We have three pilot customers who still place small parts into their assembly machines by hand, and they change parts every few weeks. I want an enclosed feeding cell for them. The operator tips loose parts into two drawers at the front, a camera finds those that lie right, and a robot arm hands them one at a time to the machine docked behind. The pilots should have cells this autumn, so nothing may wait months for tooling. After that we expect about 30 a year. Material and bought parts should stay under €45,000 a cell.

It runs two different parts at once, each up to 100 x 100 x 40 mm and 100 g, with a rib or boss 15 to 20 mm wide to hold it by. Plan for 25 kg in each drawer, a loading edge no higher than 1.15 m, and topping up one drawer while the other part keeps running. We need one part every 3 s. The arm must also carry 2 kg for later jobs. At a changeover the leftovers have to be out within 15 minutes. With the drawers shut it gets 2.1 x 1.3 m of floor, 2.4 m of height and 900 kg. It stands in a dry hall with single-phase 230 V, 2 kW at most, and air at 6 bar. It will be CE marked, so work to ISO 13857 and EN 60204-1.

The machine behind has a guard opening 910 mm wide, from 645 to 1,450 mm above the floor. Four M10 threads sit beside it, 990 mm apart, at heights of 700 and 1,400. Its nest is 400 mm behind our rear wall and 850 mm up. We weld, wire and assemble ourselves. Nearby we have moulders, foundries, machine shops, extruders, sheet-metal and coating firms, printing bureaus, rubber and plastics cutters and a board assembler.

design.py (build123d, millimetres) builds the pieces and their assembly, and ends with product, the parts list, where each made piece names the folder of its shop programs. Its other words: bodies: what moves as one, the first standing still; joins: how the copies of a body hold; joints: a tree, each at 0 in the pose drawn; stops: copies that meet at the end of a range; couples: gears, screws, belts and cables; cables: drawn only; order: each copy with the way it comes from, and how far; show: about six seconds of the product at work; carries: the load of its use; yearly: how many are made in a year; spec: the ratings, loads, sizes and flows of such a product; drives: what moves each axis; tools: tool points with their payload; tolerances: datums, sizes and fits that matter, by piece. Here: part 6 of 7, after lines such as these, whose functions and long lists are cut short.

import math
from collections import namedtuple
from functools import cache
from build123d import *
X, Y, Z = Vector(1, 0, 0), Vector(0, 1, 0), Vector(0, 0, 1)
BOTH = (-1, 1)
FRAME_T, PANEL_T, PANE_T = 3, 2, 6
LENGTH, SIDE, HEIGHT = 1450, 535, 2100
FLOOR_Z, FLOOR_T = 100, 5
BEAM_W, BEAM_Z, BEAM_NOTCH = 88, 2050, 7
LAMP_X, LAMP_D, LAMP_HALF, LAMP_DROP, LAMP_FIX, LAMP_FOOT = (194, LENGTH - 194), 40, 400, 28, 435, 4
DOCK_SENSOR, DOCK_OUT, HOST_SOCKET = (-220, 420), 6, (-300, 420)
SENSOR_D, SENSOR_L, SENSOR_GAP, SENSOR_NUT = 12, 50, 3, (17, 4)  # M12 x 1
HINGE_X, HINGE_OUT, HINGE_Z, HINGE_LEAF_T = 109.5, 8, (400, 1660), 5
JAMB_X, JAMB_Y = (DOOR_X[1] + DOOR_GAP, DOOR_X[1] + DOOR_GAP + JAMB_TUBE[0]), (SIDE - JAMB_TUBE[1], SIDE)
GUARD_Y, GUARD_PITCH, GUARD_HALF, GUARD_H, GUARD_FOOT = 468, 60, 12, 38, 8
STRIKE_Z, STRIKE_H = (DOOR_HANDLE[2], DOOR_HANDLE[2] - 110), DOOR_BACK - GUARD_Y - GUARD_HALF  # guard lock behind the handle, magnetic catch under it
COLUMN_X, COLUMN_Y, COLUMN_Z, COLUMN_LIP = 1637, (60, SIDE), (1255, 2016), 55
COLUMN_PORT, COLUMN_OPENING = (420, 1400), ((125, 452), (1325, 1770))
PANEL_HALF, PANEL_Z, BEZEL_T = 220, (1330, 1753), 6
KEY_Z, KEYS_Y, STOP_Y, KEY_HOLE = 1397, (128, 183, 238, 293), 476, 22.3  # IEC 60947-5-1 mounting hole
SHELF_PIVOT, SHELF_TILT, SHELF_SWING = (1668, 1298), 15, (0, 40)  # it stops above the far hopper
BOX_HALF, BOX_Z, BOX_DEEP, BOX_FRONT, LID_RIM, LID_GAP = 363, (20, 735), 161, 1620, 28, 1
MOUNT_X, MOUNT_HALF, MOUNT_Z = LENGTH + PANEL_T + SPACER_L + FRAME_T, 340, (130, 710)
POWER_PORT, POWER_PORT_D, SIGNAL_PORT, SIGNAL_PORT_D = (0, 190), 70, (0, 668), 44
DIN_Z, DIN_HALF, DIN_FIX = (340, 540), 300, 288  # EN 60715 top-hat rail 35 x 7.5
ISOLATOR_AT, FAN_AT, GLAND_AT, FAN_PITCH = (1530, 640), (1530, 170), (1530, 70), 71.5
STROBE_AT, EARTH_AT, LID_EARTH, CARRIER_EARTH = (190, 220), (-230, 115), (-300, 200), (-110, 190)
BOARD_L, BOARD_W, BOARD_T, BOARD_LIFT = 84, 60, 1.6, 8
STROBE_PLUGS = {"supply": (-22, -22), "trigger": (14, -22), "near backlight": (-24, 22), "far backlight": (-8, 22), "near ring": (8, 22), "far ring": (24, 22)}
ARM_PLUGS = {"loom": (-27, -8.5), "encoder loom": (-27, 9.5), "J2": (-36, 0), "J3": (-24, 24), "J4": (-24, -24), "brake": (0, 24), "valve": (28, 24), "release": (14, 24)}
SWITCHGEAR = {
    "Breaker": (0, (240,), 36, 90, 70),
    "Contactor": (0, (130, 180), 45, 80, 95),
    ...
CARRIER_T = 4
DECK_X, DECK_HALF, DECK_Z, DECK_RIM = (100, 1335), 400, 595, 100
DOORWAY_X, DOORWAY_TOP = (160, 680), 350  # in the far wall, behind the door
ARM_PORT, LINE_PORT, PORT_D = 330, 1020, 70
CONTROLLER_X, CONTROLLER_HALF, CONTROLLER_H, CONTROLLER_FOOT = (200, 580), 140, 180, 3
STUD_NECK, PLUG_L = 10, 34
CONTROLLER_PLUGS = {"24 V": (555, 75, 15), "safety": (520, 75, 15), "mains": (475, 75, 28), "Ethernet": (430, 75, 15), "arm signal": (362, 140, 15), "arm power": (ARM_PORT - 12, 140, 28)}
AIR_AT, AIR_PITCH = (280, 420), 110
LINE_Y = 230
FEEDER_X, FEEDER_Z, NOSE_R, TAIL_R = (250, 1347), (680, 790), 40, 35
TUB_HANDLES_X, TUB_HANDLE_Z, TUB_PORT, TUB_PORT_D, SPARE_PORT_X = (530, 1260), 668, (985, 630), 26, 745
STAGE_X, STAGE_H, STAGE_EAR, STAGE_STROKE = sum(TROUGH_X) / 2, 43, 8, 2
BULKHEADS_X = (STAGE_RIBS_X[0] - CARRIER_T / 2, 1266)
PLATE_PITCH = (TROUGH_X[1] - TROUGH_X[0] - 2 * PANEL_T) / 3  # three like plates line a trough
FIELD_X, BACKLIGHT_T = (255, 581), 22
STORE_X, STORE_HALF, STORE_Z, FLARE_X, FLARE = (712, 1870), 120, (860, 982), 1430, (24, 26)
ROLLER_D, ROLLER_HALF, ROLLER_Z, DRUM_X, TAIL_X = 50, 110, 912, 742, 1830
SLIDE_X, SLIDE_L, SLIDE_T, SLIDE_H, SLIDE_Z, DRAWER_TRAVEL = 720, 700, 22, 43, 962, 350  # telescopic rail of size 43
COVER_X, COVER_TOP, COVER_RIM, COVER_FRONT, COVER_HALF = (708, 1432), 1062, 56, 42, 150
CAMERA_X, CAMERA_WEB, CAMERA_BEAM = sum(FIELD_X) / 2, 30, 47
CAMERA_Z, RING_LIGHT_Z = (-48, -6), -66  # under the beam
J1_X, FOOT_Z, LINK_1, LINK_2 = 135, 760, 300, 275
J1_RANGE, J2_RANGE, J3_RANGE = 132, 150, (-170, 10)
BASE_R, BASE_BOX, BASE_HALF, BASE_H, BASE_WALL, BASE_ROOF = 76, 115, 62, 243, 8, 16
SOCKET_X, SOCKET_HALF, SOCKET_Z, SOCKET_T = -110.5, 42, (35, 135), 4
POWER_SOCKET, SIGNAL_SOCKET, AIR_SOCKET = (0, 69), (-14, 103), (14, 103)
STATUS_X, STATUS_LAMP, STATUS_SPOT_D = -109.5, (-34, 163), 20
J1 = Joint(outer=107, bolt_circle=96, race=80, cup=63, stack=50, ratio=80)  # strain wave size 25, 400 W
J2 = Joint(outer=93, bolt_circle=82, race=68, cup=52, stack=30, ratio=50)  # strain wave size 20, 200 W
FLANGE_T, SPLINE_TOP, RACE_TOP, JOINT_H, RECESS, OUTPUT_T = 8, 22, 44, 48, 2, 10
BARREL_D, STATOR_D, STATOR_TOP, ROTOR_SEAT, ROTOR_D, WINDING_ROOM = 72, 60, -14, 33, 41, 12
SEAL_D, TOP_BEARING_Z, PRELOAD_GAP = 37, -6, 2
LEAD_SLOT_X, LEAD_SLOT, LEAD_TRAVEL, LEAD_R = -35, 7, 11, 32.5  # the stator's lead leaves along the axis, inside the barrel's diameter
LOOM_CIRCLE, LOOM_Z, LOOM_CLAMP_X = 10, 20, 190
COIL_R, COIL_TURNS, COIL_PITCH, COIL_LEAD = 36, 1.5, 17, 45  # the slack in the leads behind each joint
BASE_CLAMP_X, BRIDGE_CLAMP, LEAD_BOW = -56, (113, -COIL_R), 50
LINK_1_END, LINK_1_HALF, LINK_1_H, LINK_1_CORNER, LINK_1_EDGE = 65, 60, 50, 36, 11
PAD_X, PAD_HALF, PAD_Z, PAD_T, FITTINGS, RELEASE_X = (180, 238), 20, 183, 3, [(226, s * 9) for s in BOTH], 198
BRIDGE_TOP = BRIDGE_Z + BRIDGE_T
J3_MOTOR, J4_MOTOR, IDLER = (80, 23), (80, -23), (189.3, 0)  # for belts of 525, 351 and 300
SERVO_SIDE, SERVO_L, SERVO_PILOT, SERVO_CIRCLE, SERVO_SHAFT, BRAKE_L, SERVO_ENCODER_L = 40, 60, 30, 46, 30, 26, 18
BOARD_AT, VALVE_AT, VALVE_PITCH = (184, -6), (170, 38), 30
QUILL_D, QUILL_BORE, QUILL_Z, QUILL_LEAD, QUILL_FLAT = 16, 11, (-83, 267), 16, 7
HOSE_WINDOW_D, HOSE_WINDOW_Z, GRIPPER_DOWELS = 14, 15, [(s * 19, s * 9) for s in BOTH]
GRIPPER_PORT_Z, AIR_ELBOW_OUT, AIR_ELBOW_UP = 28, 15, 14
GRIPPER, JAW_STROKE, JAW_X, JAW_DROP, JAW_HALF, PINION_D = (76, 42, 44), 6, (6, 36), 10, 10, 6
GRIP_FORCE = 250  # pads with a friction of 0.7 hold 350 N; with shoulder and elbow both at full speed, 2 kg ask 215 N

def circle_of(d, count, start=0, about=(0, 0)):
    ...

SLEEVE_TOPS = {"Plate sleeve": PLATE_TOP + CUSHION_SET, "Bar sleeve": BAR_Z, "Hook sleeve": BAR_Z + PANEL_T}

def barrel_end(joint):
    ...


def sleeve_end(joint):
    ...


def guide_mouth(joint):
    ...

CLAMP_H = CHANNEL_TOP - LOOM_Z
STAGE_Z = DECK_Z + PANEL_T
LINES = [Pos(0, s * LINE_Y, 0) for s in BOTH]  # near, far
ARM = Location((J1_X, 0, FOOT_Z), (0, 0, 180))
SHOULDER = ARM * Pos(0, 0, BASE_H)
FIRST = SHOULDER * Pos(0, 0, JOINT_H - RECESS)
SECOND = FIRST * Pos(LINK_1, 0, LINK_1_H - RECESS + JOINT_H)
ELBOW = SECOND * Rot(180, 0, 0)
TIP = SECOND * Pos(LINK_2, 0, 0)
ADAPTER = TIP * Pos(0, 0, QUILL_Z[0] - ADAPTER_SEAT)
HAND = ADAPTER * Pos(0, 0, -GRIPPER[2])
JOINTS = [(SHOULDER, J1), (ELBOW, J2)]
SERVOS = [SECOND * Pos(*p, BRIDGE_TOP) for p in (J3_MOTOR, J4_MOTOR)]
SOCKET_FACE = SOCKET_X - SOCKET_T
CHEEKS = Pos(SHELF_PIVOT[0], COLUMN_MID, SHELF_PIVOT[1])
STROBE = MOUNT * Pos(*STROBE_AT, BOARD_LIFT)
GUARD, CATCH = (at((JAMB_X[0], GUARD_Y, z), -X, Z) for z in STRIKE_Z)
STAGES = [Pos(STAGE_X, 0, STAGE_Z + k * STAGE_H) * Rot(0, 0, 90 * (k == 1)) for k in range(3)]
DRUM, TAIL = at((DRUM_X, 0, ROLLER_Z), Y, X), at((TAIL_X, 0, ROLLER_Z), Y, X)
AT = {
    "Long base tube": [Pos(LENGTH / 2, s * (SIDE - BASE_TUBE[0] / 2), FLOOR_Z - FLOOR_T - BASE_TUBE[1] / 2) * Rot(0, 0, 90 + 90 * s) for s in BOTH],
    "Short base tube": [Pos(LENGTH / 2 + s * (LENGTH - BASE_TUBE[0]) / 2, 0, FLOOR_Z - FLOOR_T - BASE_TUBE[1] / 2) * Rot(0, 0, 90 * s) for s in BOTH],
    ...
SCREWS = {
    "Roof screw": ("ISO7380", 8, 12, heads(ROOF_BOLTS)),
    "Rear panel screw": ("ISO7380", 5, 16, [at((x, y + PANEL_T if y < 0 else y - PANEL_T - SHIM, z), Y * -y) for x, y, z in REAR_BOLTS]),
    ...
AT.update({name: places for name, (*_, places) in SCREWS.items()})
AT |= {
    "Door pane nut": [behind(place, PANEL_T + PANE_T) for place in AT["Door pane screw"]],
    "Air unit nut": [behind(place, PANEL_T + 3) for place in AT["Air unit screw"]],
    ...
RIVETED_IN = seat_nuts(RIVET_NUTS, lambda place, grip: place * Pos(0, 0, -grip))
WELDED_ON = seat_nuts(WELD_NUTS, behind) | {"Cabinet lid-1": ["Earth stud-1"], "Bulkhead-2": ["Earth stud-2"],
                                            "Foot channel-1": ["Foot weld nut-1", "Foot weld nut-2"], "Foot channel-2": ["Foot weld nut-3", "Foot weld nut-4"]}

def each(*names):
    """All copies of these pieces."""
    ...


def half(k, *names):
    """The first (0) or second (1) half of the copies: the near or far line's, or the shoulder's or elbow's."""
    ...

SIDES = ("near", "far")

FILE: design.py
BODIES = {
    "frame": ["Floor plate-1"],
    "door": each("Door", "Hinge stile", "Lock stile", "Door rail", "Door pane", "Door pane screw", "Door pane nut", "Door hinge leaf", "Door hinge screw", "Guard actuator", "Catch plate",
                 "Strike screw", "Door handle screw") + each("Handle")[4:],
    "shelf": each("Shelf", "Shelf grip", "Grip screw", "Shelf stop screw") + each("Shim washer")[:2],
    "first link": each("First link", "Top lid", "Under lid", "Top lid screw", "Under lid screw", "Output screw", "Output dowel", "Shoulder dog", "Elbow dog", "Elbow dog screw", "V ring",
                       *[f"{j} {part}" for j in ("J1", "J2") for part in ("output ring", "flexspline", "cable sleeve")]) + half(0, "Stop screw") + ["Loom clamp-1"],
    "second link": each("Second link", "Elbow cover", "Quill cover", "Arm cover screw", "J2 motor housing", "J2 stator", "J2 circular spline", "J2 bearing race", "J2 O ring", "Bridge pillar",
                        "Motor bridge", "Bridge screw", "Servo case", "Servo encoder", "Servo brake", "Servo screw", "Servo nut", "Idler housing", "Idler screw", "Idler bearing outer", "Nut ring", "Nut ring screw",
                        "J3 belt", "J4 motor belt", "J4 quill belt", "Arm board", "Valve", "Valve screw", "Air fitting", "Brake release button", "Fitting nut", "Release button nut",
                        "Elbow stop", "Elbow buffer", "Clamp pillar") + ["Loom clamp-3"]
    + half(1, "End shield", "Motor bearing outer", "Preload spring", "Shaft seal", "Encoder head", "Shield screw", "Loom guide", "Guide screw", "Reducer screw", "Stop screw", "Board spacer", "Board screw"),
    **{f"{j} rotor": each(f"{j} rotor shaft", f"{j} rotor", f"{j} wave generator") + half(k, "Motor bearing inner", "Encoder ring", "Circlip", "Seal cap") for k, j in enumerate(("J1", "J2"))},
    **{f"{j} rotor": each(f"{j} motor pulley") + half(k, "Servo rotor", "Pulley set screw") for k, j in enumerate(("J3", "J4"))},
    "idler": each("Idler shaft", "Idler wheel", "Idler pinion", "Idler bearing inner"),
    "spline nut": each("Spline nut", "Spline nut pulley") + half(0, "Pulley screw"),
    "screw nut": each("Screw nut", "Screw nut pulley") + half(1, "Pulley screw"),
    "quill": each("Quill", "Stop collar", "Gripper adapter", "Adapter set screw", "Gripper screw", "Gripper dowel", "Gripper body", "Air elbow"),
    "jaw pinion": each("Gripper pinion"),
    **{f"jaw {k + 1}": half(k, "Gripper jaw", "Finger", "Finger pad", "Finger screw") for k in range(2)},
}
for k, side in enumerate(SIDES):
    BODIES |= {
        f"{side} x table": half(k, "Stage table")[:1] + half(k, "Stage base")[1:] + half(k, "Y stage screw"),
        f"{side} y table": half(k, "Stage table")[1:] + half(k, "Lift magnet", "Lift screw"),
        f"{side} plate": half(k, "Lift coil", "Plate saddle", "Saddle screw", "Plate carrier", "Plate carrier screw", "Feed plate", "Clamp frame", "Lifting ring", "Ring screw",
                              *SLEEVE_TOPS, "Plate cushion", "Plate washer", "Clamp screw", "Near clamp bar", "Far clamp bar", "Bar strip", "Bar screw", "Hook screw"),
        f"{side} drawer": half(k, "Near store wall", "Far store wall", "Store front", "Tail skirt", "Slider bed", "Near belt guide", "Far belt guide", "Tension plate", "Tension screw", "Tail axle",
                               "Tail bearing inner", "Drum axle", "Drum nut", "Store belt", "Slide runner", "Runner screw", "Jack block", "Jack screw", "Store floor", "Store floor screw",
                               "Gate hood", "Gate bridge", "Store gate", "Gate bar", "Gate screw", "Hopper collar", "Collar screw"),
        f"{side} drum": half(k, "Drum shell"),
        f"{side} tail roller": half(k, "Tail roller", "Tail bearing outer"),
    }
for copies in BODIES.values():
    copies += [nut for sheet in copies for nut in (WELDED_ON | RIVETED_IN).get(sheet, [])]


def joined(kind, these, those):
    return [[a, b, kind] for a in these for b in those]


def paired(kind, these, those):
    return [[a, b, kind] for a, b in zip(these, those)]


POSTS = each("Near rear post", "Near front post", "Far rear post", "Far front post")
SIDE_RAILS = each("Lower side rail", "Upper side rail")
WALLS, DOOR_STILES = each("Carrier wall", "Far carrier wall"), each("Hinge stile", "Lock stile")
JOINS = [
    # MAG welds of the cabinet, the window frame, the door, the column and the carrier; TIG welds on stainless sheet
    *joined("weld", each("Long base tube"), each("Short base tube", "Foot channel", "Floor plate")),
    *joined("weld", each("Gusset"), ["Short base tube-2"]),
    *joined("weld", POSTS + each("Sill", "Front wall"), each("Floor plate")),
    *paired("weld", POSTS, each("Post cap")),
    *joined("weld", each("Waist rail", "Near header"), POSTS[:2]),
    *joined("weld", each("Far header"), POSTS[2:]),
    *joined("weld", each("Rear header", "Upper rear panel"), POSTS[::2]),
    *joined("weld", each("Front header", "Front wall"), POSTS[1::2]),
    *joined("weld", each("Roof beam"), each("Near header", "Far header")),
    *paired("weld", each("Pane tab"), SIDE_RAILS * 3 + each("Front rail") * 2 + POSTS[:1] * 3 + POSTS[1:2] * 3 + each("Sill", "Waist rail") * 3),
    *joined("weld", SIDE_RAILS, each("Rear stile", "Wide stile", "Corner stile")),
    *paired("weld", SIDE_RAILS, each("Front rail")),
    *joined("weld", each("Column shell"), each("Column top", "Column bottom")),
    *joined("weld", DOOR_STILES, each("Door rail")),
    *joined("weld", each("Door"), DOOR_STILES + each("Door rail")),
    *joined("weld", each("Jamb foot"), each("Jamb")),
    *joined("weld", each("Deck"), WALLS + each("Bulkhead", "Cross rib", "Outrigger", "Strap", "Sensor strap", "Pedestal tube")),
    *joined("weld", each("Bulkhead", "Cross rib"), WALLS),
    *[[nut, sheet, "weld"] for sheet, nuts in WELDED_ON.items() for nut in nuts],
    *paired("weld", each("Tail skirt"), each("Store front")),
    *[[nut, sheet, "crimp"] for sheet, nuts in RIVETED_IN.items() for nut in nuts],
    *joined("press", ["Large grommet-2", "Signal grommet-2"], each("Mounting plate")),
    ["Vent box-1", "Carrier wall-1", "weld"], ["Pedestal plate-1", "Pedestal tube-1", "weld"],
    *paired("weld", each("Rail ledge", "Strap cap"), each("Strap", "Sensor strap")),
    ["Chute floor-1", "Purge chute-1", "weld"], ["Purge bin-1", "Floor plate-1", "rests"],
    *joined("press", each("Arm dowel"), each("Pedestal plate")),
    *joined("press", each("Output dowel"), each("First link")),
    *joined("press", each("Gripper dowel"), each("Gripper adapter")),
    *[[copy, f"DIN rail-{rail + 1}", "snap"] for name, (rail, *_) in SWITCHGEAR.items() for copy in each(name)],
    *joined("press", each("Idler bearing outer"), each("Idler housing")),
    *joined("press", each("Idler bearing inner"), each("Idler shaft")),
    *joined("glue", each("Idler wheel", "Idler pinion"), each("Idler shaft")),  # retaining compound; the flat carries the torque
    *joined("clamp", each("Stop collar"), each("Quill")),
    *joined("glue", each("Buffer"), each("Shoulder stop")),
    *joined("glue", each("Elbow buffer"), each("Elbow stop")),
    *paired("glue", each("Finger pad", "Lid gasket", "Display"), each("Finger", "Cabinet lid", "Touch panel")),
]
for k, j in enumerate(("J1", "J2")):
    JOINS += [
        *joined("weld", half(k, "Feeder side"), half(k, "Feeder tub", "Feeder nose")),
        *joined("weld", half(k, "Near store wall", "Far store wall"), half(k, "Slider bed", "Store front")),
        *paired("weld", half(k, "Near store wall", "Far store wall"), half(k, "Near belt guide", "Far belt guide")),
        *paired("weld", half(k, "Near store wall", "Far store wall"), half(k, "Jack block")),
        *joined("weld", half(k, "Near belt guide", "Far belt guide"), half(k, "Tail skirt", "Gate hood")),
        *joined("weld", half(k, "Near store wall", "Far store wall", "Gate hood"), half(k, "Gate bridge")),
        *paired("glue", half(k, "Bar strip"), half(k, "Near clamp bar", "Far clamp bar")),
        *joined("weld", half(k, "Outrigger"), [WALLS[k]]),
        *joined("press", half(k, "Tail bearing inner"), half(k, "Tail axle")),
        *joined("press", half(k, "Tail bearing outer"), half(k, "Tail roller")),
        # Stator, rotor, encoder ring, wave generator and seal cap are bonded with retaining compound. The bearing in the end shield floats.
        [f"{j} stator-1", f"{j} motor housing-1", "glue"], [f"{j} cable sleeve-1", f"{j} output ring-1", "press"], [f"Circlip-{k + 1}", f"{j} rotor shaft-1", "snap"],
        *joined("glue", each(f"{j} rotor", f"{j} wave generator") + half(k, "Encoder ring", "Seal cap"), each(f"{j} rotor shaft")),
        *joined("press", half(k, "Motor bearing inner"), each(f"{j} rotor shaft")),
        *joined("press", half(k, "Motor bearing outer")[:1] + half(k, "Shaft seal"), each(f"{j} motor housing")),
        [f"V ring-{k + 1}", f"{j} cable sleeve-1", "press"],
    ]


def spot(frame, x=0, y=0, z=0):
    return [round(v, 3) for v in (frame * Pos(x, y, z)).position]


def axis(name, kind, on, moves, point, along=Z, limits=None, **more):
    return {"name": name, "type": kind, "on": on, "moves": moves, "at": list(point), "axis": list(along), **({"range": list(limits)} if limits else {}), **more}


AXES = [
    axis("J1", "hinge", "frame", "first link", spot(SHOULDER, z=31), Z, (-J1_RANGE, J1_RANGE)),
    axis("J2", "hinge", "first link", "second link", spot(ELBOW, z=31), Z, (-J2_RANGE, J2_RANGE)),
    axis("J4", "hinge", "second link", "spline nut", spot(TIP, z=-3), Z, (-360, 360)),
    axis("J3", "slide", "spline nut", "quill", spot(TIP), Z, J3_RANGE),
    axis("grip", "slide", "quill", "jaw 1", spot(HAND, z=7), X, (0, JAW_STROKE)),
    axis("jaw pinion", "hinge", "quill", "jaw pinion", spot(HAND, z=14)),
    axis("second jaw", "slide", "quill", "jaw 2", spot(HAND, z=7), -X, (0, JAW_STROKE)),
    axis("J1 rotor", "hinge", "frame", "J1 rotor", spot(SHOULDER, z=TOP_BEARING_Z)),
    axis("J2 rotor", "hinge", "second link", "J2 rotor", spot(ELBOW, z=TOP_BEARING_Z)),
    axis("screw nut", "hinge", "second link", "screw nut", spot(TIP, z=BRIDGE_TOP + 3)),
    axis("J3 rotor", "hinge", "second link", "J3 rotor", spot(SERVOS[0])),
    axis("idler", "hinge", "second link", "idler", spot(SECOND, *IDLER)),
    axis("J4 rotor", "hinge", "second link", "J4 rotor", spot(SERVOS[1])),
    axis("shelf", "hinge", "frame", "shelf", spot(CHEEKS), Y, [a - SHELF_TILT for a in SHELF_SWING], holds_by=["Shelf stop screw-1", "Near cheek-1"]),
    axis("door", "hinge", "frame", "door", (HINGE_X, SIDE + HINGE_OUT, HINGE_Z[0]), Z, (0, 175), holds_by=["Door catch-1", "Catch plate-1"]),
]
STOPS = [{"joint": "shelf", "at": a - SHELF_TILT, "between": ["Shelf stop screw-1", "Near cheek-1"]} for a in SHELF_SWING]
STOPS += [{"joint": "door", "at": 0, "between": ["Guard actuator-1", "Guard switch-1"]}]
COUPLES = [
    {"follows": "J1 rotor", "drive": "J1", "ratio": -J1.ratio, "between": ["J1 wave generator-1", "J1 flexspline-1"], "unit": True},
    {"follows": "J2 rotor", "drive": "J2", "ratio": J2.ratio, "between": ["J2 wave generator-1", "J2 flexspline-1"], "unit": True},
    # The screw nut also turns with J4, so that the quill keeps its height; here it follows J3 alone
    {"follows": "screw nut", "drive": "J3", "ratio": -360 / QUILL_LEAD, "between": ["Screw nut-1", "Quill-1"], "unit": True},
    {"follows": "J3 rotor", "drive": "screw nut", "between": ["J3 motor pulley-1", "Screw nut pulley-1"], "belt": "J3 belt-1"},
    {"follows": "idler", "drive": "J4", "between": ["Idler pinion-1", "Spline nut pulley-1"], "belt": "J4 quill belt-1"},
    {"follows": "J4 rotor", "drive": "idler", "between": ["J4 motor pulley-1", "Idler wheel-1"], "belt": "J4 motor belt-1"},
    {"follows": "jaw pinion", "drive": "grip", "ratio": math.degrees(2 / PINION_D), "between": ["Gripper pinion-1", "Gripper jaw-1"], "unit": True},
    {"follows": "second jaw", "drive": "jaw pinion", "ratio": math.radians(PINION_D / 2), "between": ["Gripper jaw-2", "Gripper pinion-1"], "unit": True},
]
DRIVES = [
    {"joint": "J1", "by": ["J1 stator-1", "J1 rotor-1"], "rated": 63, "peak": 137, "speed": 400},  # 1.27 N m x 80, limited by the reducer
    {"joint": "J2", "by": ["J2 stator-1", "J2 rotor-1"], "rated": 24, "peak": 56, "speed": 650},  # 0.64 N m x 50 x 0.75
    {"joint": "J3", "by": ["Servo case-1", "Servo rotor-1"], "rated": 125, "peak": 375, "speed": 1100, "brake": True, "with": "J4"},  # 0.32 N m x 1.2 on a lead of 16
    {"joint": "J4", "by": ["Servo case-2", "Servo rotor-2"], "rated": 3.5, "peak": 6, "speed": 2000},  # 0.32 N m x 12.6 x 0.88; the peak is limited for the belts
    {"joint": "grip", "by": ["Gripper body-1", "Gripper jaw-1"], "rated": GRIP_FORCE, "peak": GRIP_FORCE, "speed": 150},
]
for k, (side, line) in enumerate(zip(SIDES, LINES)):
    stroke, bases, tables = (-STAGE_STROKE, STAGE_STROKE), half(k, "Stage base"), half(k, "Stage table")
    AXES += [
        axis(f"{side} drawer", "slide", "frame", f"{side} drawer", spot(line, SLIDE_X + SLIDE_L / 2, 0, SLIDE_Z), X, (0, DRAWER_TRAVEL),
             holds_by=[half(k, "Slide track")[0], half(k, "Slide runner")[0]]),
        axis(f"{side} belt", "hinge", f"{side} drawer", f"{side} drum", spot(line * DRUM), -Y),
        axis(f"{side} tail roller", "hinge", f"{side} drawer", f"{side} tail roller", spot(line * TAIL), -Y),
        axis(f"{side} shake x", "slide", "frame", f"{side} x table", spot(line * STAGES[0], z=16), X, stroke),
        axis(f"{side} shake y", "slide", f"{side} x table", f"{side} y table", spot(line * STAGES[1], z=16), Y, stroke),
        axis(f"{side} shake z", "slide", f"{side} y table", f"{side} plate", spot(line * STAGES[2], z=45), Z, stroke),
    ]
    STOPS += [{"joint": f"{side} drawer", "at": end, "between": [half(k, "Slide runner")[0], half(k, "Slide track")[0]]} for end in (0, DRAWER_TRAVEL)]
    COUPLES += [{"follows": f"{side} tail roller", "drive": f"{side} belt", "between": half(k, "Tail roller", "Drum shell"), "belt": f"Store belt-{k + 1}"}]
    DRIVES += [
        {"joint": f"{side} belt", "by": half(k, "Drum axle", "Drum shell"), "rated": 3, "peak": 5, "speed": 230},  # 100 mm/s
        {"joint": f"{side} shake x", "by": [bases[0], tables[0]], "rated": 60, "peak": 180, "speed": 300},
        {"joint": f"{side} shake y", "by": [bases[1], tables[1]], "rated": 60, "peak": 180, "speed": 300},
        {"joint": f"{side} shake z", "by": half(k, "Lift magnet", "Lift coil"), "rated": 150, "peak": 450, "speed": 300},
    ]


def with_nuts(copies):
    """A sheet goes in with what is welded on it."""
    return [f"@{copy} with nuts" if copy in WELDED_ON else copy for copy in copies]


def put(copies, way=None, travel=60):
    return {"put": with_nuts(copies), **({"from": [round(v, 4) + 0.0 for v in way], "travel": travel} if way else {})}


def put_along(copies, *path):
    return {"put": with_nuts(copies), "path": [list(leg) for leg in path]}


def out_of(frame):
    return Plane(frame).z_dir


def drive_in(copies, travel=None, beyond=()):
    """Steps that put screws, nuts and the like in along their own axes, those of one direction together; beyond: the rest of their way out."""
    ways = {}
    for copy in copies:
        name, _, number = copy.rpartition("-")
        way = out_of(AT[name][int(number) - 1])
        ways.setdefault((tuple(round(v, 4) + 0.0 for v in way), travel or SCREWS[name][2] + 3), []).append(copy)
    return [put_along(some, Vector(way) * far, *beyond) if beyond else put(some, Vector(way), far) for (way, far), some in ways.items()]


def set_nuts(*names, travel=60):
    return drive_in([nut for sheet in each(*names) for nut in RIVETED_IN[sheet]], travel)


def group(name, steps):
    return {"group": name, "steps": steps}


def wound(belt):  # a store's belt is drawn round its rollers and laced; a timing belt is slipped over its pulleys before the quill goes in
    return {"put": belt, "in_place": "wound"}


def handle_steps(n, out):
    return [put([each("Handle")[n]], out), *drive_in(each("Handle screw")[2 * n:2 * n + 2])]

def feeder_steps(k):
    side, out, bases, tables = SIDES[k], Y * BOTH[k], half(k, "Stage base"), half(k, "Stage table")
    sides, bars = half(k, "Feeder side"), half(k, "Near clamp bar", "Far clamp bar")
    return [
        group(f"{side} feeder body", [
            put(half(k, "Feeder tub")), put(sides[:1], -Y), put(sides[1:], Y), put(half(k, "Feeder nose"), -X, 150), *drive_in(half(k, "Tub grommet"), 15),
            *handle_steps(2 * k, out), put(half(k, "Backlight"), Z), *drive_in(half(k, "Backlight screw"))]),
        put([f"@{side} feeder body"], Z, 480), *drive_in(half(k, "Tub screw")), *handle_steps(2 * k + 1, out),
        put([bases[0], tables[0]], Z, 480), *drive_in(half(k, "X stage screw")),
        put([bases[1], tables[1]], Z, 440), *drive_in(half(k, "Y stage screw")),
        put(half(k, "Lift magnet", "Lift coil"), Z, 400), *drive_in(half(k, "Lift screw")),
        put(half(k, "Plate saddle"), Z, 300), *drive_in(half(k, "Saddle screw")),
        put(half(k, "Plate carrier"), Z, 300), *drive_in(half(k, "Plate carrier screw")), put(half(k, "Clamp frame"), Z, 300),
        *drive_in(half(k, "Hook sleeve"), 80), *drive_in(half(k, "Hook screw")),
        *[put_along([half(k, "Feed plate")[n]], *[X * -n * PLATE_PITCH] * (n > 0), Z * 300) for n in (2, 1, 0)], *drive_in(half(k, "Plate sleeve", "Bar sleeve"), 80),
        *[step for bar, strip, s in zip(bars, half(k, "Bar strip"), BOTH) for step in (
            group(f"{bar} with strip", [put([bar]), put([strip], -Z, 15)]), put_along([f"@{bar} with strip"], X * -13, Z * 10 - Y * 10 * s, Z * 250))],
        *drive_in(half(k, "Plate cushion"), 80), *drive_in(half(k, "Plate washer"), 80), *drive_in(half(k, "Clamp screw", "Bar screw")),
        put(half(k, "Lifting ring"), out), *drive_in(half(k, "Ring screw")),
    ]


def store_steps(k):
    """Both rails go on their slides on the bench. The store is lowered onto ledges and caps, and screwed first to the outer straps."""
    side, out = SIDES[k], Y * BOTH[k]
    inners, outers, plates, tracks, runners = (half(k, name) for name in ("Tail bearing inner", "Tail bearing outer", "Tension plate", "Slide track", "Slide runner"))
    return [
        group(f"{side} tail", [put(half(k, "Tail roller")), put(half(k, "Tail axle"), Y, 240), *[put([inners[n], outers[n]], Y * s, 30) for n, s in enumerate(BOTH)],
                               *[put([plates[n]], Y * s, 15) for n, s in enumerate(BOTH)]]),
        group(f"{side} store", [
            put(half(k, "Slider bed")), put(half(k, "Near store wall"), -Y), put(half(k, "Far store wall"), Y), put(half(k, "Near belt guide"), Y), put(half(k, "Far belt guide"), -Y),
            put(half(k, "Store front"), X, 80), put_along(half(k, "Tail skirt"), X * -40, Z * 100), put(half(k, "Gate hood"), Z), put(half(k, "Gate bridge"), X * 0.6 + Z * 0.8, 80),
            put(half(k, "Jack block"), -Z, 70), *drive_in(half(k, "Jack screw"), 20, beyond=[Z * -70]),
            put([f"@{side} tail"], -Z, 100), *drive_in(half(k, "Tension screw")), put(half(k, "Drum axle", "Drum shell"), -X, 70), *drive_in(half(k, "Drum nut"), 12), wound(half(k, "Store belt")),
            put_along(half(k, "Store floor"), X * -15, Z * -40), *drive_in(half(k, "Store floor screw")),
            *[put([tracks[n], runners[n]], Y * s, 30) for n, s in enumerate(BOTH)], *drive_in(half(k, "Runner screw"), beyond=[X * -350, Z * 100]),
            put(half(k, "Slide rail"), out), put(each(("Near inner rail", "Far inner rail")[k]), -out), *drive_in(half(k, "Track screw")),
            put_along(half(k, "Store gate"), X * 60, Z * 100), put_along(half(k, "Gate bar"), X * 60, Z * 100), *drive_in(half(k, "Gate screw"))]),
        put([f"@{side} store"], Z, 200), *drive_in(half(k, "Strap screw")), *drive_in(half(k, "Inner rail screw")), put(half(k, "Store cover"), Z), *drive_in(half(k, "Store cover screw")),
    ]


def camera_steps(k):
    return [
        group(f"{SIDES[k]} camera", [put(half(k, "Camera bracket")), put(half(k, "Ring light"), -Z, 20), *drive_in(half(k, "Ring light screw")), put(half(k, "Camera"), X, 80),
                                     *drive_in(half(k, "Camera screw")), put(half(k, "Lens"), -Z, 45)]),
        put([f"@{SIDES[k]} camera"], -Z, 150),
    ]


def motor_steps(k):
    """Each bearing is pressed by the ring that is tight; a tube through the seal's bore backs the upper one while the shaft goes in."""
    j, up = ("J1", "J2")[k], out_of(JOINTS[k][0])
    inners, outers = half(k, "Motor bearing inner"), half(k, "Motor bearing outer")
    return [
        group(f"{j} shaft", [put(each(f"{j} rotor shaft")), put(each(f"{j} rotor"), -up, 90), put([inners[1], outers[1]], -up, 30)]),
        group(f"{j} shield", [put(half(k, "End shield")), put(half(k, "Preload spring"), up, 15)]),
        group(f"{j} motor", [put(each(f"{j} motor housing")), put([inners[0], outers[0]], -up, 90), put(each(f"{j} stator"), -up, 80), put([f"@{j} shaft"], -up, 110), put([f"@{j} shield"], -up, 30),
                             put(half(k, "Encoder ring"), -up, 15), put(half(k, "Encoder head"), -up, 20), *drive_in(half(k, "Shield screw")), put(half(k, "Loom guide"), -up, 20),
                             *drive_in(half(k, "Guide screw")), put(half(k, "Shaft seal"), up, 25), put(each(f"{j} O ring"), up, 20), put(each(f"{j} wave generator"), up, 20), put(half(k, "Circlip"), up, 10),
                             put(half(k, "Seal cap"), up, 10)]),
    ]


def reducer_steps(k):
    """The reducer gets its sleeve and V ring on the bench, and then slides over the wave generator."""
    j, up, stop, buffer = ("J1", "J2")[k], out_of(JOINTS[k][0]), ("Shoulder stop", "Elbow stop")[k], ("Buffer", "Elbow buffer")[k]
    return [
        group(f"{j} reducer", [put(each(*[f"{j} {part}" for part in ("circular spline", "bearing race", "output ring", "flexspline")])), put(each(f"{j} cable sleeve"), up, 170),
                               put(half(k, "V ring"), -up, 145)]),
        group(f"{j} stop", [put(each(stop)), put(each(buffer), up, 40)]),
        put([f"@{j} motor"], up, 150), put([f"@{j} reducer"], up, 145), *drive_in(half(k, "Reducer screw")),
        put([f"@{j} stop"], up, 60), *drive_in(half(1, "Stop screw") if k else each("Shoulder stop screw")),
    ]


NUT_STEPS = [group(f"{sheet} with nuts", [{"put": [sheet]}, *drive_in(nuts, 10)]) for sheet, nuts in WELDED_ON.items()]
CABINET_STEPS = [
    put(each("Long base tube")), put(["Short base tube-1"], -X), put(["Short base tube-2"], X), put(each("Foot channel"), Z), put(each("Floor plate"), Z), put(each("Gusset"), X),
    put(POSTS, Z), put(each("Post cap"), Z), put(each("Waist rail", "Near header"), -Y), put(each("Roof beam"), Y, 1100), put(each("Far header"), Y, 70),
    put(each("Rear header"), -X), put(each("Upper rear panel"), -X), put(each("Front header", "Front wall"), X), put(each("Sill"), Z), put(each("Pane tab")[10:], -Y),
    *set_nuts("Floor plate", "Near rear post", "Far rear post", "Far front post"), *set_nuts("Far header", "Roof beam", travel=150), *drive_in(each("Controller stud")),
    put(each("Levelling foot"), -Z, 90), put(each("Foot nut"), Z),
]
CARRIER_STEPS = [
    put(WALLS), put(each("Bulkhead", "Cross rib"), -Z, 500), put(each("Outrigger"), Z, 110), put(each("Vent box"), -Y), put(each("Deck"), Z, 110),
    put(each("Pedestal tube", "Strap", "Sensor strap"), Z), put(each("Pedestal plate", "Strap cap"), Z), put(each("Rail ledge"), Z, 100),
    *set_nuts("Deck"), *drive_in(each("Large grommet")[2:], 15), put(each("Arm dowel"), Z, 20), *feeder_steps(0), *feeder_steps(1),
    *drive_in(each("Safety sensor")[:2], 60), *drive_in(each("Sensor nut")[:4], 35), *store_steps(0), *store_steps(1),
]
BRIDGE_STEPS = [
    put(each("Motor bridge")), put(["Servo case-1", "Servo rotor-1", "Servo brake-1", "Servo encoder-1"], Z, 40), put(["Servo case-2", "Servo rotor-2", "Servo encoder-2"], Z, 40),
    *drive_in(each("Servo nut"), 10), *drive_in(each("Servo screw")),
    put(each("J3 motor pulley", "J4 motor pulley"), -Z, 35), *drive_in(each("Pulley set screw")), put(["Nut ring-2", "Screw nut-1"], Z, 20), *drive_in(half(1, "Nut ring screw")),
    put(each("Screw nut pulley"), -Z, 20), *drive_in(half(1, "Pulley screw")), *drive_in(half(1, "Board spacer"), 10), put(each("Arm board", "Valve"), Z, 30),
    *drive_in(half(1, "Board screw") + each("Valve screw")), put(each("Clamp pillar"), Z, 100), put(["Loom clamp-3"], Z, 30),
]
# The lower bearing is pressed on the shaft by its inner ring, then into the housing by its outer ring.
# One flat-faced sleeve presses both rings of the upper bearing, while the anvil backs the shaft's head and the housing's hub.
IDLER_STEPS = [
    group("idler shaft", [put(each("Idler shaft")), put(half(0, "Idler bearing inner", "Idler bearing outer"), Z, 65)]),
    group("idler", [put(each("Idler housing")), put(["@idler shaft"], -Z, 65), put(half(1, "Idler bearing inner", "Idler bearing outer"), Z, 40)]),
]
SECOND_LINK_STEPS = [
    put(each("Second link")), *reducer_steps(1), put(["Nut ring-1", "Spline nut-1"], -Z), *drive_in(half(0, "Nut ring screw")), put(each("Spline nut pulley"), Z, 20), *drive_in(half(0, "Pulley screw")),
    put(["@idler"], -Z), *drive_in(each("Idler screw")), put(each("Idler pinion"), Z, 35), wound(each("J4 quill belt")), put(each("Idler wheel"), Z, 20), *drive_in(each("Bridge pillar"), 15),
    put(["@bridge"], Z), wound(each("J4 motor belt")), wound(each("J3 belt")), put(each("Quill"), Z, 180),
    *drive_in(each("Bridge screw")),  # tightened once the quill has lined up its two nuts
    put(["Stop collar-1"], -Z), put(["Stop collar-2"], Z, 20),
    group("quill cover", [put(each("Quill cover")), put(each("Air fitting", "Brake release button"), Z, 10), put(each("Fitting nut", "Release button nut"), -Z, 20)]),
    put(each("Elbow cover"), Z, 200), put(["@quill cover"], Z, 280), *drive_in(each("Arm cover screw")),
]
ARM_STEPS = [
    put(each("Arm base")), put_along(["Loom clamp-2"], out_of(AT["Loom clamp"][1]) * 10, Z * -80), *reducer_steps(0),
    put(each("Socket plate"), X, 20), *drive_in(each("Socket plate screw")), put(each("Power socket", "Signal socket", "Air socket", "Status lamp"), X, 12),
    # The dowels are pressed into the bare link, with the anvil on the spot face behind each.
    group("first link", [put(each("First link")), put(half(0, "Output dowel"), -Z, 15), put(half(1, "Output dowel"), Z, 15),
                         put(["Shoulder dog-1", "Loom clamp-1"], -Z, 50), put(each("Elbow dog"), Z, 20), *drive_in(half(0, "Stop screw") + each("Elbow dog screw"))]),
    put(["@first link"], Z, 50), *drive_in(half(0, "Output screw")),
    put(["@second link"], Z, 50), *drive_in(half(1, "Output screw")), put(each("Top lid"), Z, 10), put(each("Under lid"), -Z, 10), *drive_in(each("Top lid screw", "Under lid screw")),
    group("adapter", [put(each("Gripper adapter")), put(each("Gripper dowel"), -Z, 15)]),
    group("hand", [put(each("Gripper body", "Gripper pinion", "Gripper jaw")), put(each("Finger"), -Z, 20), *drive_in(each("Finger screw")), put(each("Finger pad"), -Z, 30),
                   *drive_in(each("Air elbow"), 10), put(["@adapter"], Z, 20), *drive_in(each("Gripper screw"))]),
    put(["@hand"], -Z, 30), *drive_in(each("Adapter set screw")),
]
SWITCHGEAR_STEPS = [
    put(each("Mounting plate")), put(each("DIN rail"), X, 20), *drive_in(each("DIN rail screw")), *drive_in(each("DIN rail nut"), 10),
    *drive_in(["Large grommet-2", "Signal grommet-2"], 15), put(each(*SWITCHGEAR), X, 20),
    *drive_in(half(0, "Board spacer"), 10), put(each("Strobe board"), X, 20), *drive_in(half(0, "Board screw")),
]
COLUMN_STEPS = [
    group("panel", [put(each("Touch panel", "Display")), put(each("Push button", "Stop button collar"), X), put(each("Stop button"), X), put(each("Button nut"), -X, 45)]),
    put(each("Column shell")), put(each("Column top"), Z), put(each("Column bottom"), -Z), *set_nuts("Column shell"), put(["@panel"], X), *drive_in(each("Touch panel screw")),
    put(each("Near cheek", "Far cheek"), X), *drive_in(each("Cheek screw", "Cheek peg")),
]
WINDOW_STEPS = [
    put(each("Lower side rail")), put(each("Wide stile"), Z), put(each("Corner stile"), X), put(each("Upper side rail"), Z), put(each("Rear stile"), -X),
    put(each("Front rail"), Y), put(each("Pane tab")[:6], -Y), put(each("Pane tab")[6:10], X), *set_nuts("Lower side rail", "Upper side rail", "Front rail"),
]
DOOR_STEPS = [
    put(each("Door")), put(DOOR_STILES, -Y), put(each("Door rail"), -Y), *set_nuts("Hinge stile", "Lock stile"), put(each("Handle")[4:], Y), *drive_in(each("Door handle screw"), 60),
    put(each("Door pane", "Guard actuator", "Catch plate"), -Y), *drive_in(each("Door pane screw", "Strike screw")), *drive_in(each("Door pane nut"), 45),
    *[put([f"Post hinge leaf-{n}", f"Door hinge leaf-{n}"], Y) for n in (1, 2)], *drive_in(each("Door hinge screw")),
]
JAMB_STEPS = [
    put(each("Jamb")), put(["Jamb foot-1"], -Z), put(["Jamb foot-2"], Z), *set_nuts("Jamb"), put(each("Guard switch", "Door catch"), -X), *drive_in(each("Guard screw", "Catch screw"), 60),
]
ORDER = [
    *NUT_STEPS, *CABINET_STEPS, put(each("Lamp"), -Z, 150), *drive_in(each("Lamp screw"), 150), *camera_steps(0), *camera_steps(1), *drive_in(each("Camera bracket screw"), 150),
    put(each("Control cabinet"), X), *set_nuts("Control cabinet"), *drive_in(each("Plate spacer"), 16), *drive_in(each("Earth screw")),
    *drive_in(each("Cabinet nut"), 1500), *drive_in(["Large grommet-1", "Signal grommet-1"], 15),
    group("chute", [put(each("Purge chute")), put(each("Chute floor"), X, 110)]), put(["@chute"], -X, 1500), *drive_in(each("Chute screw")),
    group("carrier", CARRIER_STEPS), put(["@carrier"], -X, 1900), *drive_in(each("Carrier screw")),
    put(each("Hopper collar"), Z, 160), *drive_in(each("Collar screw")),
    put(each("Controller"), Y, 720), *drive_in(each("Controller screw"), beyond=[Y * 400]),
    *motor_steps(0), *motor_steps(1), group("bridge", BRIDGE_STEPS), *IDLER_STEPS,
    group("second link", SECOND_LINK_STEPS), group("arm", ARM_STEPS), put_along(["@arm"], Z * 15, X * -330), *drive_in(each("Arm foot screw"), 650),
    group("rear panel", [put(each("Lower rear panel")), put(each("Air unit"), X, 30), *drive_in(each("Air unit screw")), *drive_in(each("Air unit nut"), 12),
                         put(each("Safety sensor")[2:] + each("Host socket"), -X), *drive_in(each("Sensor nut")[4:], 50)]),
    put(["@rear panel"], -X), put(each("Shim washer")[2:4], -X), *drive_in(each("Rear panel screw"), beyond=[[40, 0, 0], [0, 0, 700], [-100, 0, 0]]),
    group("switchgear", SWITCHGEAR_STEPS), put(["@switchgear"], X, 170), *drive_in(each("Mounting plate screw")),
    put(each("Isolator", "Fan"), -Y, 30), put(each("Isolator handle", "Gland"), Y, 20), put(each("Gland nut"), -Y, 12), *drive_in(each("Fan screw")),
    group("lid", [put(each("Cabinet lid")), put(each("Lid gasket"), -X, 40)]), put(["@lid"], X, 40), *drive_in(each("Cabinet lid screw")),
    group("column", COLUMN_STEPS), put(each("Column back"), X), put(["@column"], X), *drive_in(each("Column screw")),
    group("shelf", [put(each("Shelf")), put(each("Shelf grip"), X), *drive_in(each("Grip screw"))]), put(["@shelf"], X, 200), put(each("Friction washer") + each("Shim washer")[:2], -Z),
    *drive_in(each("Pivot screw", "Shelf stop screw")), *[step for name in ("Wave washer", "Pivot nut") for step in drive_in(each(name), 14, beyond=[[0, 0, -110]])],
    group("window frame", WINDOW_STEPS), put(["@window frame"], (X - Y).normalized(), 120), *drive_in(each("Window screw"), 150, beyond=[[0, 0, -100]]),
    put(each("Near roof", "Far roof"), Z, 100), *drive_in(each("Roof screw")),
    group("jamb", JAMB_STEPS), put(["@jamb"], Y, 100), put(each("Shim washer")[4:], Y), *drive_in(each("Jamb foot screw", "Jamb head screw"), beyond=[Y * 100]),
    put(each("Far panel"), Y), *[step for n, back in enumerate((300, 800)) for step in drive_in(half(n, "Far panel screw"), 25, beyond=[Y * -90, X * -back, Y * 200])],
    put_along(each("Purge bin"), X * -720, Y * 300),
    put(each("Side pane", "Side panel"), -Y), put(each("Front pane"), X), *drive_in(each("Pane screw")),
    group("door", DOOR_STEPS), put(["@door"], Y), *drive_in(each("Post hinge screw")),
]


def cable(d, finish, *way):
    """A cable along a row of corners, each rounded to 3.2 diameters; a name in the row is the body that carries what follows."""
    body, corners = "frame", []
    for item in way:
        if isinstance(item, str):
            body = item
        else:
            corners.append((body, Vector(item)))
    ways = [(b - a).normalized() for (_, a), (_, b) in zip(corners, corners[1:])]
    through = []
    for (body, corner), before, after in zip(corners, ways[:1] + ways, ways + ways[-1:]):
        reach = 3.2 * d * (after - before).length / (after + before).length
        through += [(body, corner - before * reach, before), (body, corner + after * reach, after)] if reach > 0.1 else [(body, corner, after)]
    return {"d": d, "finish": finish, "through": [[body, [round(v, 2) for v in p], [round(v, 3) for v in along]] for body, p, along in through]}


def lane(way, offset):
    """One cable's corners in a loom: it starts at an offset from the loom's way and runs beside it."""
    points = [Vector(p) for p in way]
    ways = [(b - a).normalized() for a, b in zip(points, points[1:])]
    corners = [points[0] + Vector(offset)]
    for point, before, after in zip(points[1:], ways, ways[1:] + ways[-1:]):
        corners.append(corners[-1] + before * ((point - corners[-1]).dot(before + after) / before.dot(before + after)))
    return corners


def placed(frame, *points):
    return [(frame * Pos(*p)).position for p in points]


def terminal(name, dy, up, out=25, k=0):
    """A terminal on the top (up = 1) or the bottom of a device in the control cabinet."""
    rail, ys, _, high, _ = SWITCHGEAR[name]
    return Vector(MOUNT_X + out, ys[k] + dy, DIN_Z[rail] + up * high / 2)


def jumper(a, b, z):
    return [a, (a.X, a.Y, z), (b.X, b.Y, z), b]


def strobe_plug(name, out):
    return placed(STROBE, *[(*STROBE_PLUGS[name], z) for z in (BOARD_T, out)])


def arm_plug(name, z):
    return placed(SECOND * Pos(*BOARD_AT, 0), *[(*ARM_PLUGS[name], high) for high in (z, BRIDGE_TOP + BOARD_LIFT + BOARD_T)])


def into_cell(start, way, dy, dz):
    """From a terminal to the height of its lane, across to it, and along it through a port."""
    entry, *rest = lane(way, (0, dy, dz))
    return [start, (start.X, start.Y, entry.Z), (start.X, entry.Y, entry.Z), *rest]


MAINS, CONTROL, DATA, AIR, EARTH = "black rubber", "grey plastic", "green plastic", "blue plastic", "yellow plastic"
POWER_WAY, SIGNAL_WAY = (MOUNT_X, *POWER_PORT), (MOUNT_X, *SIGNAL_PORT)
CONTROLLER_BOW = CONTROLLER_HALF + PLUG_L + 60
TO_CONTROLLER = [POWER_WAY, (DOORWAY_X[1] - 30, *POWER_PORT), (DOORWAY_X[1] - 30, CONTROLLER_BOW, POWER_PORT[1]), (CONTROLLER_X[1], CONTROLLER_BOW, POWER_PORT[1])]
TO_DECK = [POWER_WAY, (LINE_PORT, *POWER_PORT), (LINE_PORT, 0, TUB_PORT[1])]
RISER_X, OVER_COVER, ROOF_WAY = 1385, COVER_TOP + 40, (500, 2000)
RISER = [SIGNAL_WAY, (RISER_X, *SIGNAL_PORT), (RISER_X, SIGNAL_PORT[0], OVER_COVER), (RISER_X, COLUMN_PORT[0], OVER_COVER)]  # up between the stores
TO_COLUMN = RISER + [(RISER_X, *COLUMN_PORT), (LENGTH + 40, *COLUMN_PORT)]
TO_ROOF = RISER + [(RISER_X, COLUMN_PORT[0], ROOF_WAY[1]), (RISER_X - 80, *ROOF_WAY)]
KEY_BACK, PANEL_BACK, CONTROLLER_TOP = COLUMN_X + BEZEL_T - 38, COLUMN_X - 52, FLOOR_Z + CONTROLLER_H


def over_roof(start, x, dy, dz, *ends):
    """Along the far header to x, and from there across the roof to the last corners."""
    corners = into_cell(start, TO_ROOF + [(x, *ROOF_WAY)], dy, dz)
    return [*corners, *[(x, *end) if len(end) == 2 else end for end in ends]]


def controller_plug(name):
    x, z, _ = CONTROLLER_PLUGS[name]
    return Vector(x, CONTROLLER_HALF + PLUG_L, FLOOR_Z + z)


def to_controller(start, name, dy):
    """Through the tunnel, out of its doorway and round into a plug."""
    plug = controller_plug(name)
    *corners, last = into_cell(start, TO_CONTROLLER, dy, plug.Z - POWER_PORT[1])
    return [*corners, (plug.X, last.Y, plug.Z), plug]


def to_arm(name, x, socket):
    """From a plug back over the controller, and up through the deck."""
    plug, over = controller_plug(name), CONTROLLER_TOP + 45
    return [plug, (plug.X, CONTROLLER_BOW, plug.Z), (plug.X, CONTROLLER_BOW, over), (x, socket.Y, over), (x, socket.Y, socket.Z), socket]


def line_cables(k):
    s, line, side, tub = BOTH[k], LINES[k], SIDES[k], TUB_PORT[0]

    def into_tub(start, dy, dz, dx, rise, depth):
        *corners, top = into_cell(start, TO_DECK, dy, dz)
        z = TUB_PORT[1] + rise
        return [*corners, (top.X, top.Y, z), (tub + dx, s * 62, z), (tub + dx, s * (LINE_Y + depth), z)]

    cables = []
    for n, (body, dx, rise, x, z) in enumerate((("frame", -4, -4, 55, 18), (f"{side} x table", 4, -4, 55, STAGE_H + 18), (f"{side} y table", 4, 4, 50, 2 * STAGE_H + 40))):
        start = terminal("Shaker amplifier", -22, -1, 55 + 12 * n + 6 * k, k)
        depth = 12 * (n - 1)
        cables.append(cable(5, CONTROL, *into_tub(start, 20 * s, 10 * n - 5, dx, rise, depth), (STAGE_X + 110, s * (LINE_Y + depth), STAGE_Z + z),
                            body, (STAGE_X + (x if n < 2 else math.sqrt(x * x - depth ** 2)), s * (LINE_Y + depth), STAGE_Z + z)))
    board, start = strobe_plug(f"{side} backlight", 22 + 8 * k)
    light_x, past = FIELD_X[1] - 30, s * (LINE_Y - 105)
    cables.append(cable(4, CONTROL, board, *into_tub(start, 10 * s, 5, -4, 4, -105), (light_x, past, TUB_PORT[1] + 4), (light_x, past, FEEDER_Z[1] - BACKLIGHT_T)))
    *corners, top = into_cell(terminal("Safety PLC", -35 + 12 * k, -1, 42 + 12 * k), TO_DECK, 10 * s, 15)
    axle = s * (LINE_Y - STORE_HALF - 8)
    # The drum's cable is tied at the deck, half way along the drawer's travel, and hangs in a loop.
    cables.append(cable(4, CONTROL, *corners, (top.X, top.Y, DECK_Z + 80), f"{side} drawer", (DRUM_X + 130, s * 45, DECK_Z + 90), (DRUM_X + 110, s * 50, ROLLER_Z - 60), (DRUM_X + 110, s * 50, ROLLER_Z),
                        (DRUM_X + 70, axle - s * 13, ROLLER_Z), (DRUM_X, axle - s * 13, ROLLER_Z), (DRUM_X, axle, ROLLER_Z)))
    *corners, top = into_cell(terminal("Safety PLC", -35 + 12 * k, -1, 20 - 6 * k), TO_DECK, 5 * s, 24)
    sensor, = placed(AT["Safety sensor"][k], (0, 0, -SENSOR_L))
    cables.append(cable(4, CONTROL, *corners, (top.X, top.Y, DECK_Z + 105), (sensor.X, s * 25, sensor.Z), sensor))
    y, camera_z, ring_z = s * LINE_Y, BEAM_Z + sum(CAMERA_Z) / 2, BEAM_Z + RING_LIGHT_Z - 10
    cables.append(cable(6, DATA, *over_roof(terminal("Ethernet switch", -12 - 8 * k, 1, 30 + 10 * k), CAMERA_X + 70 + 10 * k, -12, -8 * k, (440, camera_z), (y, camera_z), (CAMERA_X + CAMERA_WEB, y, camera_z))))
    board, start = strobe_plug(f"{side} ring", 70 + 8 * k)
    cables.append(cable(4, CONTROL, board, start, *over_roof(Vector(start.X, 292, start.Z), CAMERA_X + 92 + 8 * k, 8 * k - 12, 8, (440, ring_z), (y, ring_z), (CAMERA_X + 45, y, ring_z))))
    return cables


def slack_coil(k, x, y):
    """One lead's corners from the sleeve of the shoulder (k = 0) or elbow, in a spiral out to the coil, and through the clamp behind it."""
    (frame, joint), s, mouth = JOINTS[k], BOTH[k], guide_mouth(JOINTS[k][1])
    rows = [(0.45, COIL_LEAD - 18), (0.9, COIL_LEAD - 6)] + [(1, COIL_LEAD + COIL_PITCH * n / 8) for n in range(round(8 * COIL_TURNS) + 1)]
    turns = [Vector(0, s * share * COIL_R / math.cos(math.pi / 8), mouth - drop).rotate(Axis.Z, 45 * (len(rows) - n - 0.5)) for n, (share, drop) in enumerate(rows)]
    clamp = frame.inverse() * AT["Loom clamp"][k + 1]
    way = [(0, 0, sleeve_end(joint)), (0, 0, mouth - 10), *turns, *placed(clamp, (-22 * s, 0, CLAMP_H), (22 * s, 0, CLAMP_H))]
    return placed(frame, *lane(way, (x, -s * y, 0)))


def arm_loom(k, ends):
    """One of six leads from the base's sockets through both coils and sleeves into the second link; ends: its further corners there, from its place behind the clamp."""
    x, y = circle_of(LOOM_CIRCLE, 6, -30)[k]
    start = (SIGNAL_SOCKET[0] - y, SIGNAL_SOCKET[1] - 2) if k < 2 else AIR_SOCKET if k == 4 else (POWER_SOCKET[0] - y, POWER_SOCKET[1] + x)
    base = placed(ARM, (SOCKET_X + 2, *start), (SOCKET_X + 19, *start)) + slack_coil(0, x, y)[::-1]
    link = placed(FIRST, *lane([(0, 0, RECESS), (0, 0, 32), (70, 0, 32), (LOOM_CLAMP_X - 25, 0, LOOM_Z), (LINK_1, 0, LOOM_Z), (LINK_1, 0, LINK_1_H - RECESS)], (x, y, 0)))
    coil = slack_coil(1, x, y)
    return [*base, "first link", *link, "second link", *coil, *ends(placed(SECOND.inverse(), coil[-1])[0])]


def stator_lead(k):
    """Past the encoder and through the slots of end shield and housing to the winding."""
    frame, joint = JOINTS[k]
    return placed(frame, *[(-r, 0, barrel_end(joint) + z) for r, z in ((LEAD_R + 10, -LEAD_BOW), (LEAD_R, -30), (LEAD_R, -2), (STATOR_D / 2 - 3, 8.5))])


def through_tunnel(dy, out, lane_y, x, y, z):
    """From the PLC over the controller to a place before the rear panel."""
    rise, over = CONTROLLER_X[1] + 30, CONTROLLER_TOP + 18
    return [*into_cell(terminal("Safety PLC", dy, -1, out), [POWER_WAY, (rise, *POWER_PORT), (rise, 0, over)], lane_y, -3), (x, lane_y, over), (x, y, over), (x, y, z)]


def gripper_hose(s):
    """Its bow above the cover gives the slack for the quill's stroke and roll."""
    (x, y), port = FITTINGS[s > 0], (VALVE_AT[0] + 3.5 - 3.5 * s, VALVE_AT[1])
    inside = placed(SECOND, (*port, BRIDGE_TOP + 24), (*port, 128 + 4 * s), (x, y, 128 + 4 * s), (x, y, PAD_Z + 14), (x, y, PAD_Z + 32), (x - 22, y, QUILL_Z[1] - 15), (x - 10, y, QUILL_Z[1] + 25))
    outside = placed(ADAPTER, *[(0, s * out, HOSE_WINDOW_Z - 0.5) for out in (2.2, GRIPPER[1] / 2 + AIR_ELBOW_OUT)]) + placed(AT["Air elbow"][s > 0], (AIR_ELBOW_UP, 0, AIR_ELBOW_OUT))
    return cable(4, AIR, "second link", *inside, *placed(TIP, (0, 2.2 * s, QUILL_Z[1] + 25)), "quill", *placed(TIP, (0, 2.2 * s, QUILL_Z[1] - 5)), *outside)


SERVO_FACE, SERVO_TOP = J3_MOTOR[0] + SERVO_SIDE / 2, BRIDGE_TOP + SERVO_L
STRIP_Y, MOTOR_LEAD, BESIDE_MOTORS = SWITCHGEAR["Terminal strip"][1][0], (BRIDGE_CLAMP[0] + 24, 112), (-55, 104)
SOCKETS = [placed(ARM, (SOCKET_FACE - out, *p))[0] for p, out in ((POWER_SOCKET, 34), (SIGNAL_SOCKET, 28), (AIR_SOCKET, 16))]

# Supply rails
#   230 V 16 A   mains gland, isolator, breaker; from the breaker to the three supplies, and through both contactors in series to the controller's drives alone (1.1 kW)
#   24 V 20 A    first supply, fused terminal strip, 15.3 A: PLC 0.5, switch and cameras 0.8, panel 1.7, lamps 1.5, fan 0.1, strobe board 3.2, drums 2 x 1.5,
#                controller's logic and arm 3, contactor coils 0.5, door lock 0.5, dump valve 0.2, sensors 0.3; no stop cuts this rail
#   24 V 20 A    second and third supply, one for each shaker: 9 A at rated force; the PLC lets one shake at a time, on 18 A at most
#   24 V 1 A     controller's logic, through the first signal lead to the arm board, which makes 5 V 1 A for the encoders and 3.3 V for the gyroscope
#   3.6 V        lithium cell of 2.4 Ah in the controller, through the signal cable and leads to all four encoders while the cell is switched off
# Loads and inputs
#   J1 to J4 motors          the controller's amplifiers (8.4, 4.5, 2.7 and 2.7 A peak): power cable to the base, then a screened lead of 4 x 0.34 mm2 each, in ETFE
#   J1 encoder, status lamp  signal cable to the base, then their own leads; J2 to J4 encoders: arm board, two screened signal leads of 7 x 0.14 mm2
#   J3 brake, gripper valve  the arm board's two switches; the release button bridges the brake's, and works with the door open; at rest the valve shuts the gripper
#   voice coils              one amplifier a line, a cable to each of its three coils
#   drum motors              built-in drivers on the PLC's safe outputs, a cable with a free loop to each drawer; a drum runs only while its sensor sees the drawer shut
#   backlights, ring lights  the strobe board's four switches, triggered by the PLC
#   cameras, panel           Ethernet switch; the cameras take their power from it
#   stop button, guard       two channels each to the PLC, like the docking sensor and the host socket (the host's stop, guard and handshake)
#                            The PLC stops amplifiers and drums and has the arm braked; 0.5 s later it drops torque, both contactors and the air's dump valve.
#   fan, lamps               terminal strip
# Earth: from the gland to the terminal strip, whose rail bonds the mounting plate; from there to cabinet, lid and carrier; to controller and arm in their power cables
# Along posts and headers the cables are tied every 200 mm; the ties are left out
# The leads in the arm are rated for 360 degrees of twist a metre; their plugs, of 7 poles at most, pass the sleeves.
# Between its two clamps each joint has over 750 mm of them, 340 of it in a loose coil: under 200 degrees a metre at the ends of its range.
CABLES = [
    cable(9, MAINS, (GLAND_AT[0], BOX_HALF + 30, GLAND_AT[1]), (GLAND_AT[0], 315, GLAND_AT[1]), (ISOLATOR_AT[0], 315, ISOLATOR_AT[1] - 28)),
    cable(6, MAINS, *jumper(Vector(ISOLATOR_AT[0] - 16, 335, ISOLATOR_AT[1] - 28), terminal("Breaker", 0, 1, 44), 440)),
    cable(6, MAINS, *jumper(terminal("Breaker", -8, -1, 45), terminal("Contactor", 0, -1, 60, 1), 272)),
    cable(6, MAINS, *jumper(terminal("Contactor", 5, 1, 60, 1), terminal("Contactor", -5, 1, 60), 405)),
    cable(6, MAINS, *jumper(terminal("Breaker", 8, -1, 50), terminal("Power supply", 22, -1, 82, 2), 255)),
    *[cable(6, MAINS, *jumper(terminal("Power supply", 0, -1, 82, k + 1), terminal("Power supply", 22, -1, 82, k), 255)) for k in range(2)],
    cable(9, MAINS, *to_controller(terminal("Contactor", -10, -1, 66), "mains", 0)),
    cable(6, CONTROL, *jumper(terminal("Power supply", -15, 1, 30), terminal("Terminal strip", 45, 1, 30), 425)),
    *[cable(6, CONTROL, *jumper(terminal("Power supply", 0, 1, 40, k + 1), terminal("Shaker amplifier", 10, -1, 40, k), 440 + 12 * k)) for k in range(2)],
    cable(4, CONTROL, *to_controller(terminal("Terminal strip", 18, -1, 14), "24 V", -20)),
    cable(4, EARTH, terminal("Terminal strip", EARTH_AT[0] - STRIP_Y, -1), (MOUNT_X + 25, *EARTH_AT), (LENGTH + PANEL_T + 6, *EARTH_AT)),
    cable(4, EARTH, (GLAND_AT[0], BOX_HALF, GLAND_AT[1]), (GLAND_AT[0], STRIP_Y + 45, GLAND_AT[1]), (MOUNT_X + 25, STRIP_Y + 45, 140), terminal("Terminal strip", 45, -1)),
    cable(4, EARTH, terminal("Terminal strip", -50, -1), (MOUNT_X + 25, STRIP_Y - 50, 160), (MOUNT_X + 60, LID_EARTH[0], 60), (BOX_FRONT - 50, *LID_EARTH), (BOX_FRONT - PANEL_T - 14, *LID_EARTH)),
    cable(4, EARTH, *into_cell(terminal("Terminal strip", 30, -1), [POWER_WAY, (LENGTH - 60, *POWER_PORT)], -24, -8), (LENGTH - 120, *CARRIER_EARTH), (BULKHEADS_X[1] + CARRIER_T + 14, *CARRIER_EARTH)),
    *[cable(4, CONTROL, *jumper(terminal("Terminal strip", dy, 1, out), end, z)) for dy, out, end, z in (
        (10, 20, terminal("Safety PLC", -65, -1, 20), 440), (-5, 12, terminal("Ethernet switch", 0, -1, 12), 432))],
    *[cable(3, CONTROL, terminal("Safety PLC", 15 + 50 * k, -1, 30), terminal("Contactor", 0, 1, 30, k)) for k in range(2)],
    *[cable(3, CONTROL, *jumper(terminal("Safety PLC", -65 + 10 * k, 1, 30 + 10 * k), terminal("Shaker amplifier", 0, 1, 30 + 10 * k, k), 625)) for k in range(2)],
    cable(5, DATA, *jumper(terminal("Safety PLC", 60, 1, 55), terminal("Ethernet switch", -10, 1, 55), 620)),
    cable(3, CONTROL, *jumper(terminal("Terminal strip", -20, -1, 30), Vector(FAN_AT[0], BOX_HALF - 15, FAN_AT[1] + 40), 235)),
    cable(4, CONTROL, *jumper(terminal("Terminal strip", 5, -1, 30), strobe_plug("supply", 22)[1], 145), strobe_plug("supply", 22)[0]),
    cable(4, CONTROL, *jumper(terminal("Safety PLC", -12, -1, 50), strobe_plug("trigger", 42)[1], 240), strobe_plug("trigger", 42)[0]),
    cable(6, CONTROL, *to_controller(terminal("Safety PLC", -45, -1, 30), "safety", -12)),
    cable(6, DATA, *to_controller(terminal("Ethernet switch", -7, -1, 54), "Ethernet", 12)),
    cable(4, CONTROL, *through_tunnel(-55, 48, 0, 40, 200, AIR_AT[1]), (40, AIR_AT[0] - 42, AIR_AT[1])),
    cable(4, CONTROL, *through_tunnel(-55, 36, -7, 80, *DOCK_SENSOR), (SENSOR_L - DOCK_OUT, *DOCK_SENSOR)),
    cable(5, CONTROL, *through_tunnel(-55, 24, -14, 90, *HOST_SOCKET), (PANEL_T + SENSOR_NUT[1], *HOST_SOCKET)),
    cable(5, CONTROL, *into_cell(terminal("Safety PLC", 20, 1, 25), TO_COLUMN, 12, -8), (KEY_BACK - 50, STOP_Y, KEY_Z), (KEY_BACK - 7, STOP_Y, KEY_Z)),
    cable(5, CONTROL, *into_cell(terminal("Safety PLC", 35, 1, 35), TO_COLUMN, 12, 8), (KEY_BACK - 50, KEYS_Y[-1], KEY_Z), (KEY_BACK, KEYS_Y[-1], KEY_Z)),

    *[cable(3, CONTROL, (KEY_BACK, a + 5, KEY_Z), (KEY_BACK - 15, a + 5, KEY_Z), (KEY_BACK - 15, b - 5, KEY_Z), (KEY_BACK, b - 5, KEY_Z)) for a, b in zip(KEYS_Y, KEYS_Y[1:])],
    cable(6, DATA, *into_cell(terminal("Ethernet switch", 10, 1, 50), TO_COLUMN, 12, 0), (PANEL_BACK - 40, 420, 1500), (PANEL_BACK, 420, 1500)),
    cable(5, CONTROL, *into_cell(terminal("Terminal strip", -50, 1, 25), TO_COLUMN, 4, 0), (PANEL_BACK - 40, 380, 1520), (PANEL_BACK, 380, 1520)),
    *[cable(4, CONTROL, *over_roof(terminal("Terminal strip", -42, 1, 14 + 16 * k), x, -4, -8 * k, (450, BEAM_Z - LAMP_DROP), (LAMP_HALF, BEAM_Z - LAMP_DROP))) for k, x in enumerate(LAMP_X)],
    cable(4, CONTROL, *over_roof(terminal("Safety PLC", 5, 1, 45), sum(JAMB_X) / 2, 4, 8, (JAMB_Y[0] - 4, ROOF_WAY[1]), (JAMB_Y[0] - 4, STRIKE_Z[0] + 140),
                                 *map(tuple, placed(GUARD, (110, JAMB_Y[0] - 4 - GUARD_Y, GUARD_H / 2), (70, 0, GUARD_H / 2), (42, 0, GUARD_H / 2))))),
    *line_cables(0), *line_cables(1),
    cable(9, MAINS, *to_arm("arm power", ARM_PORT - 12, SOCKETS[0])),
    cable(6, CONTROL, *to_arm("arm signal", ARM_PORT + 10, SOCKETS[1])),
    cable(6, AIR, (20, AIR_AT[0] - 42, AIR_AT[1]), (20, SOCKETS[2].Y, AIR_AT[1]), (ARM_PORT + 10, SOCKETS[2].Y, AIR_AT[1]), (ARM_PORT + 10, SOCKETS[2].Y, SOCKETS[2].Z), SOCKETS[2]),
    cable(5, MAINS, *placed(ARM, (SOCKET_X + 2, *POWER_SOCKET), (SOCKET_X + 22, *POWER_SOCKET), (SOCKET_X + 34, 0, BASE_H + barrel_end(J1) - LEAD_BOW)), *stator_lead(0)),
    *[cable(1.5, CONTROL, *placed(ARM, *[(out, SIGNAL_SOCKET[0] - 4.5, SIGNAL_SOCKET[1] + 2 - s) for out in (SOCKET_X + 2, -80 + s)],
                                  *[(out, STATUS_LAMP[0], STATUS_LAMP[1] + s) for out in (-80 + s, STATUS_X + 6)])) for s in BOTH],
    cable(4, CONTROL, *placed(ARM, (SOCKET_X + 2, SIGNAL_SOCKET[0], SIGNAL_SOCKET[1] + 3.5), (-55, SIGNAL_SOCKET[0], SIGNAL_SOCKET[1] + 3.5), (-55, SIGNAL_SOCKET[0], 150), (-25, SIGNAL_SOCKET[0], 150))),
    *[cable(5, CONTROL, *arm_loom(k, lambda last: arm_plug(name, last.Z))) for k, name in enumerate(("loom", "encoder loom"))],
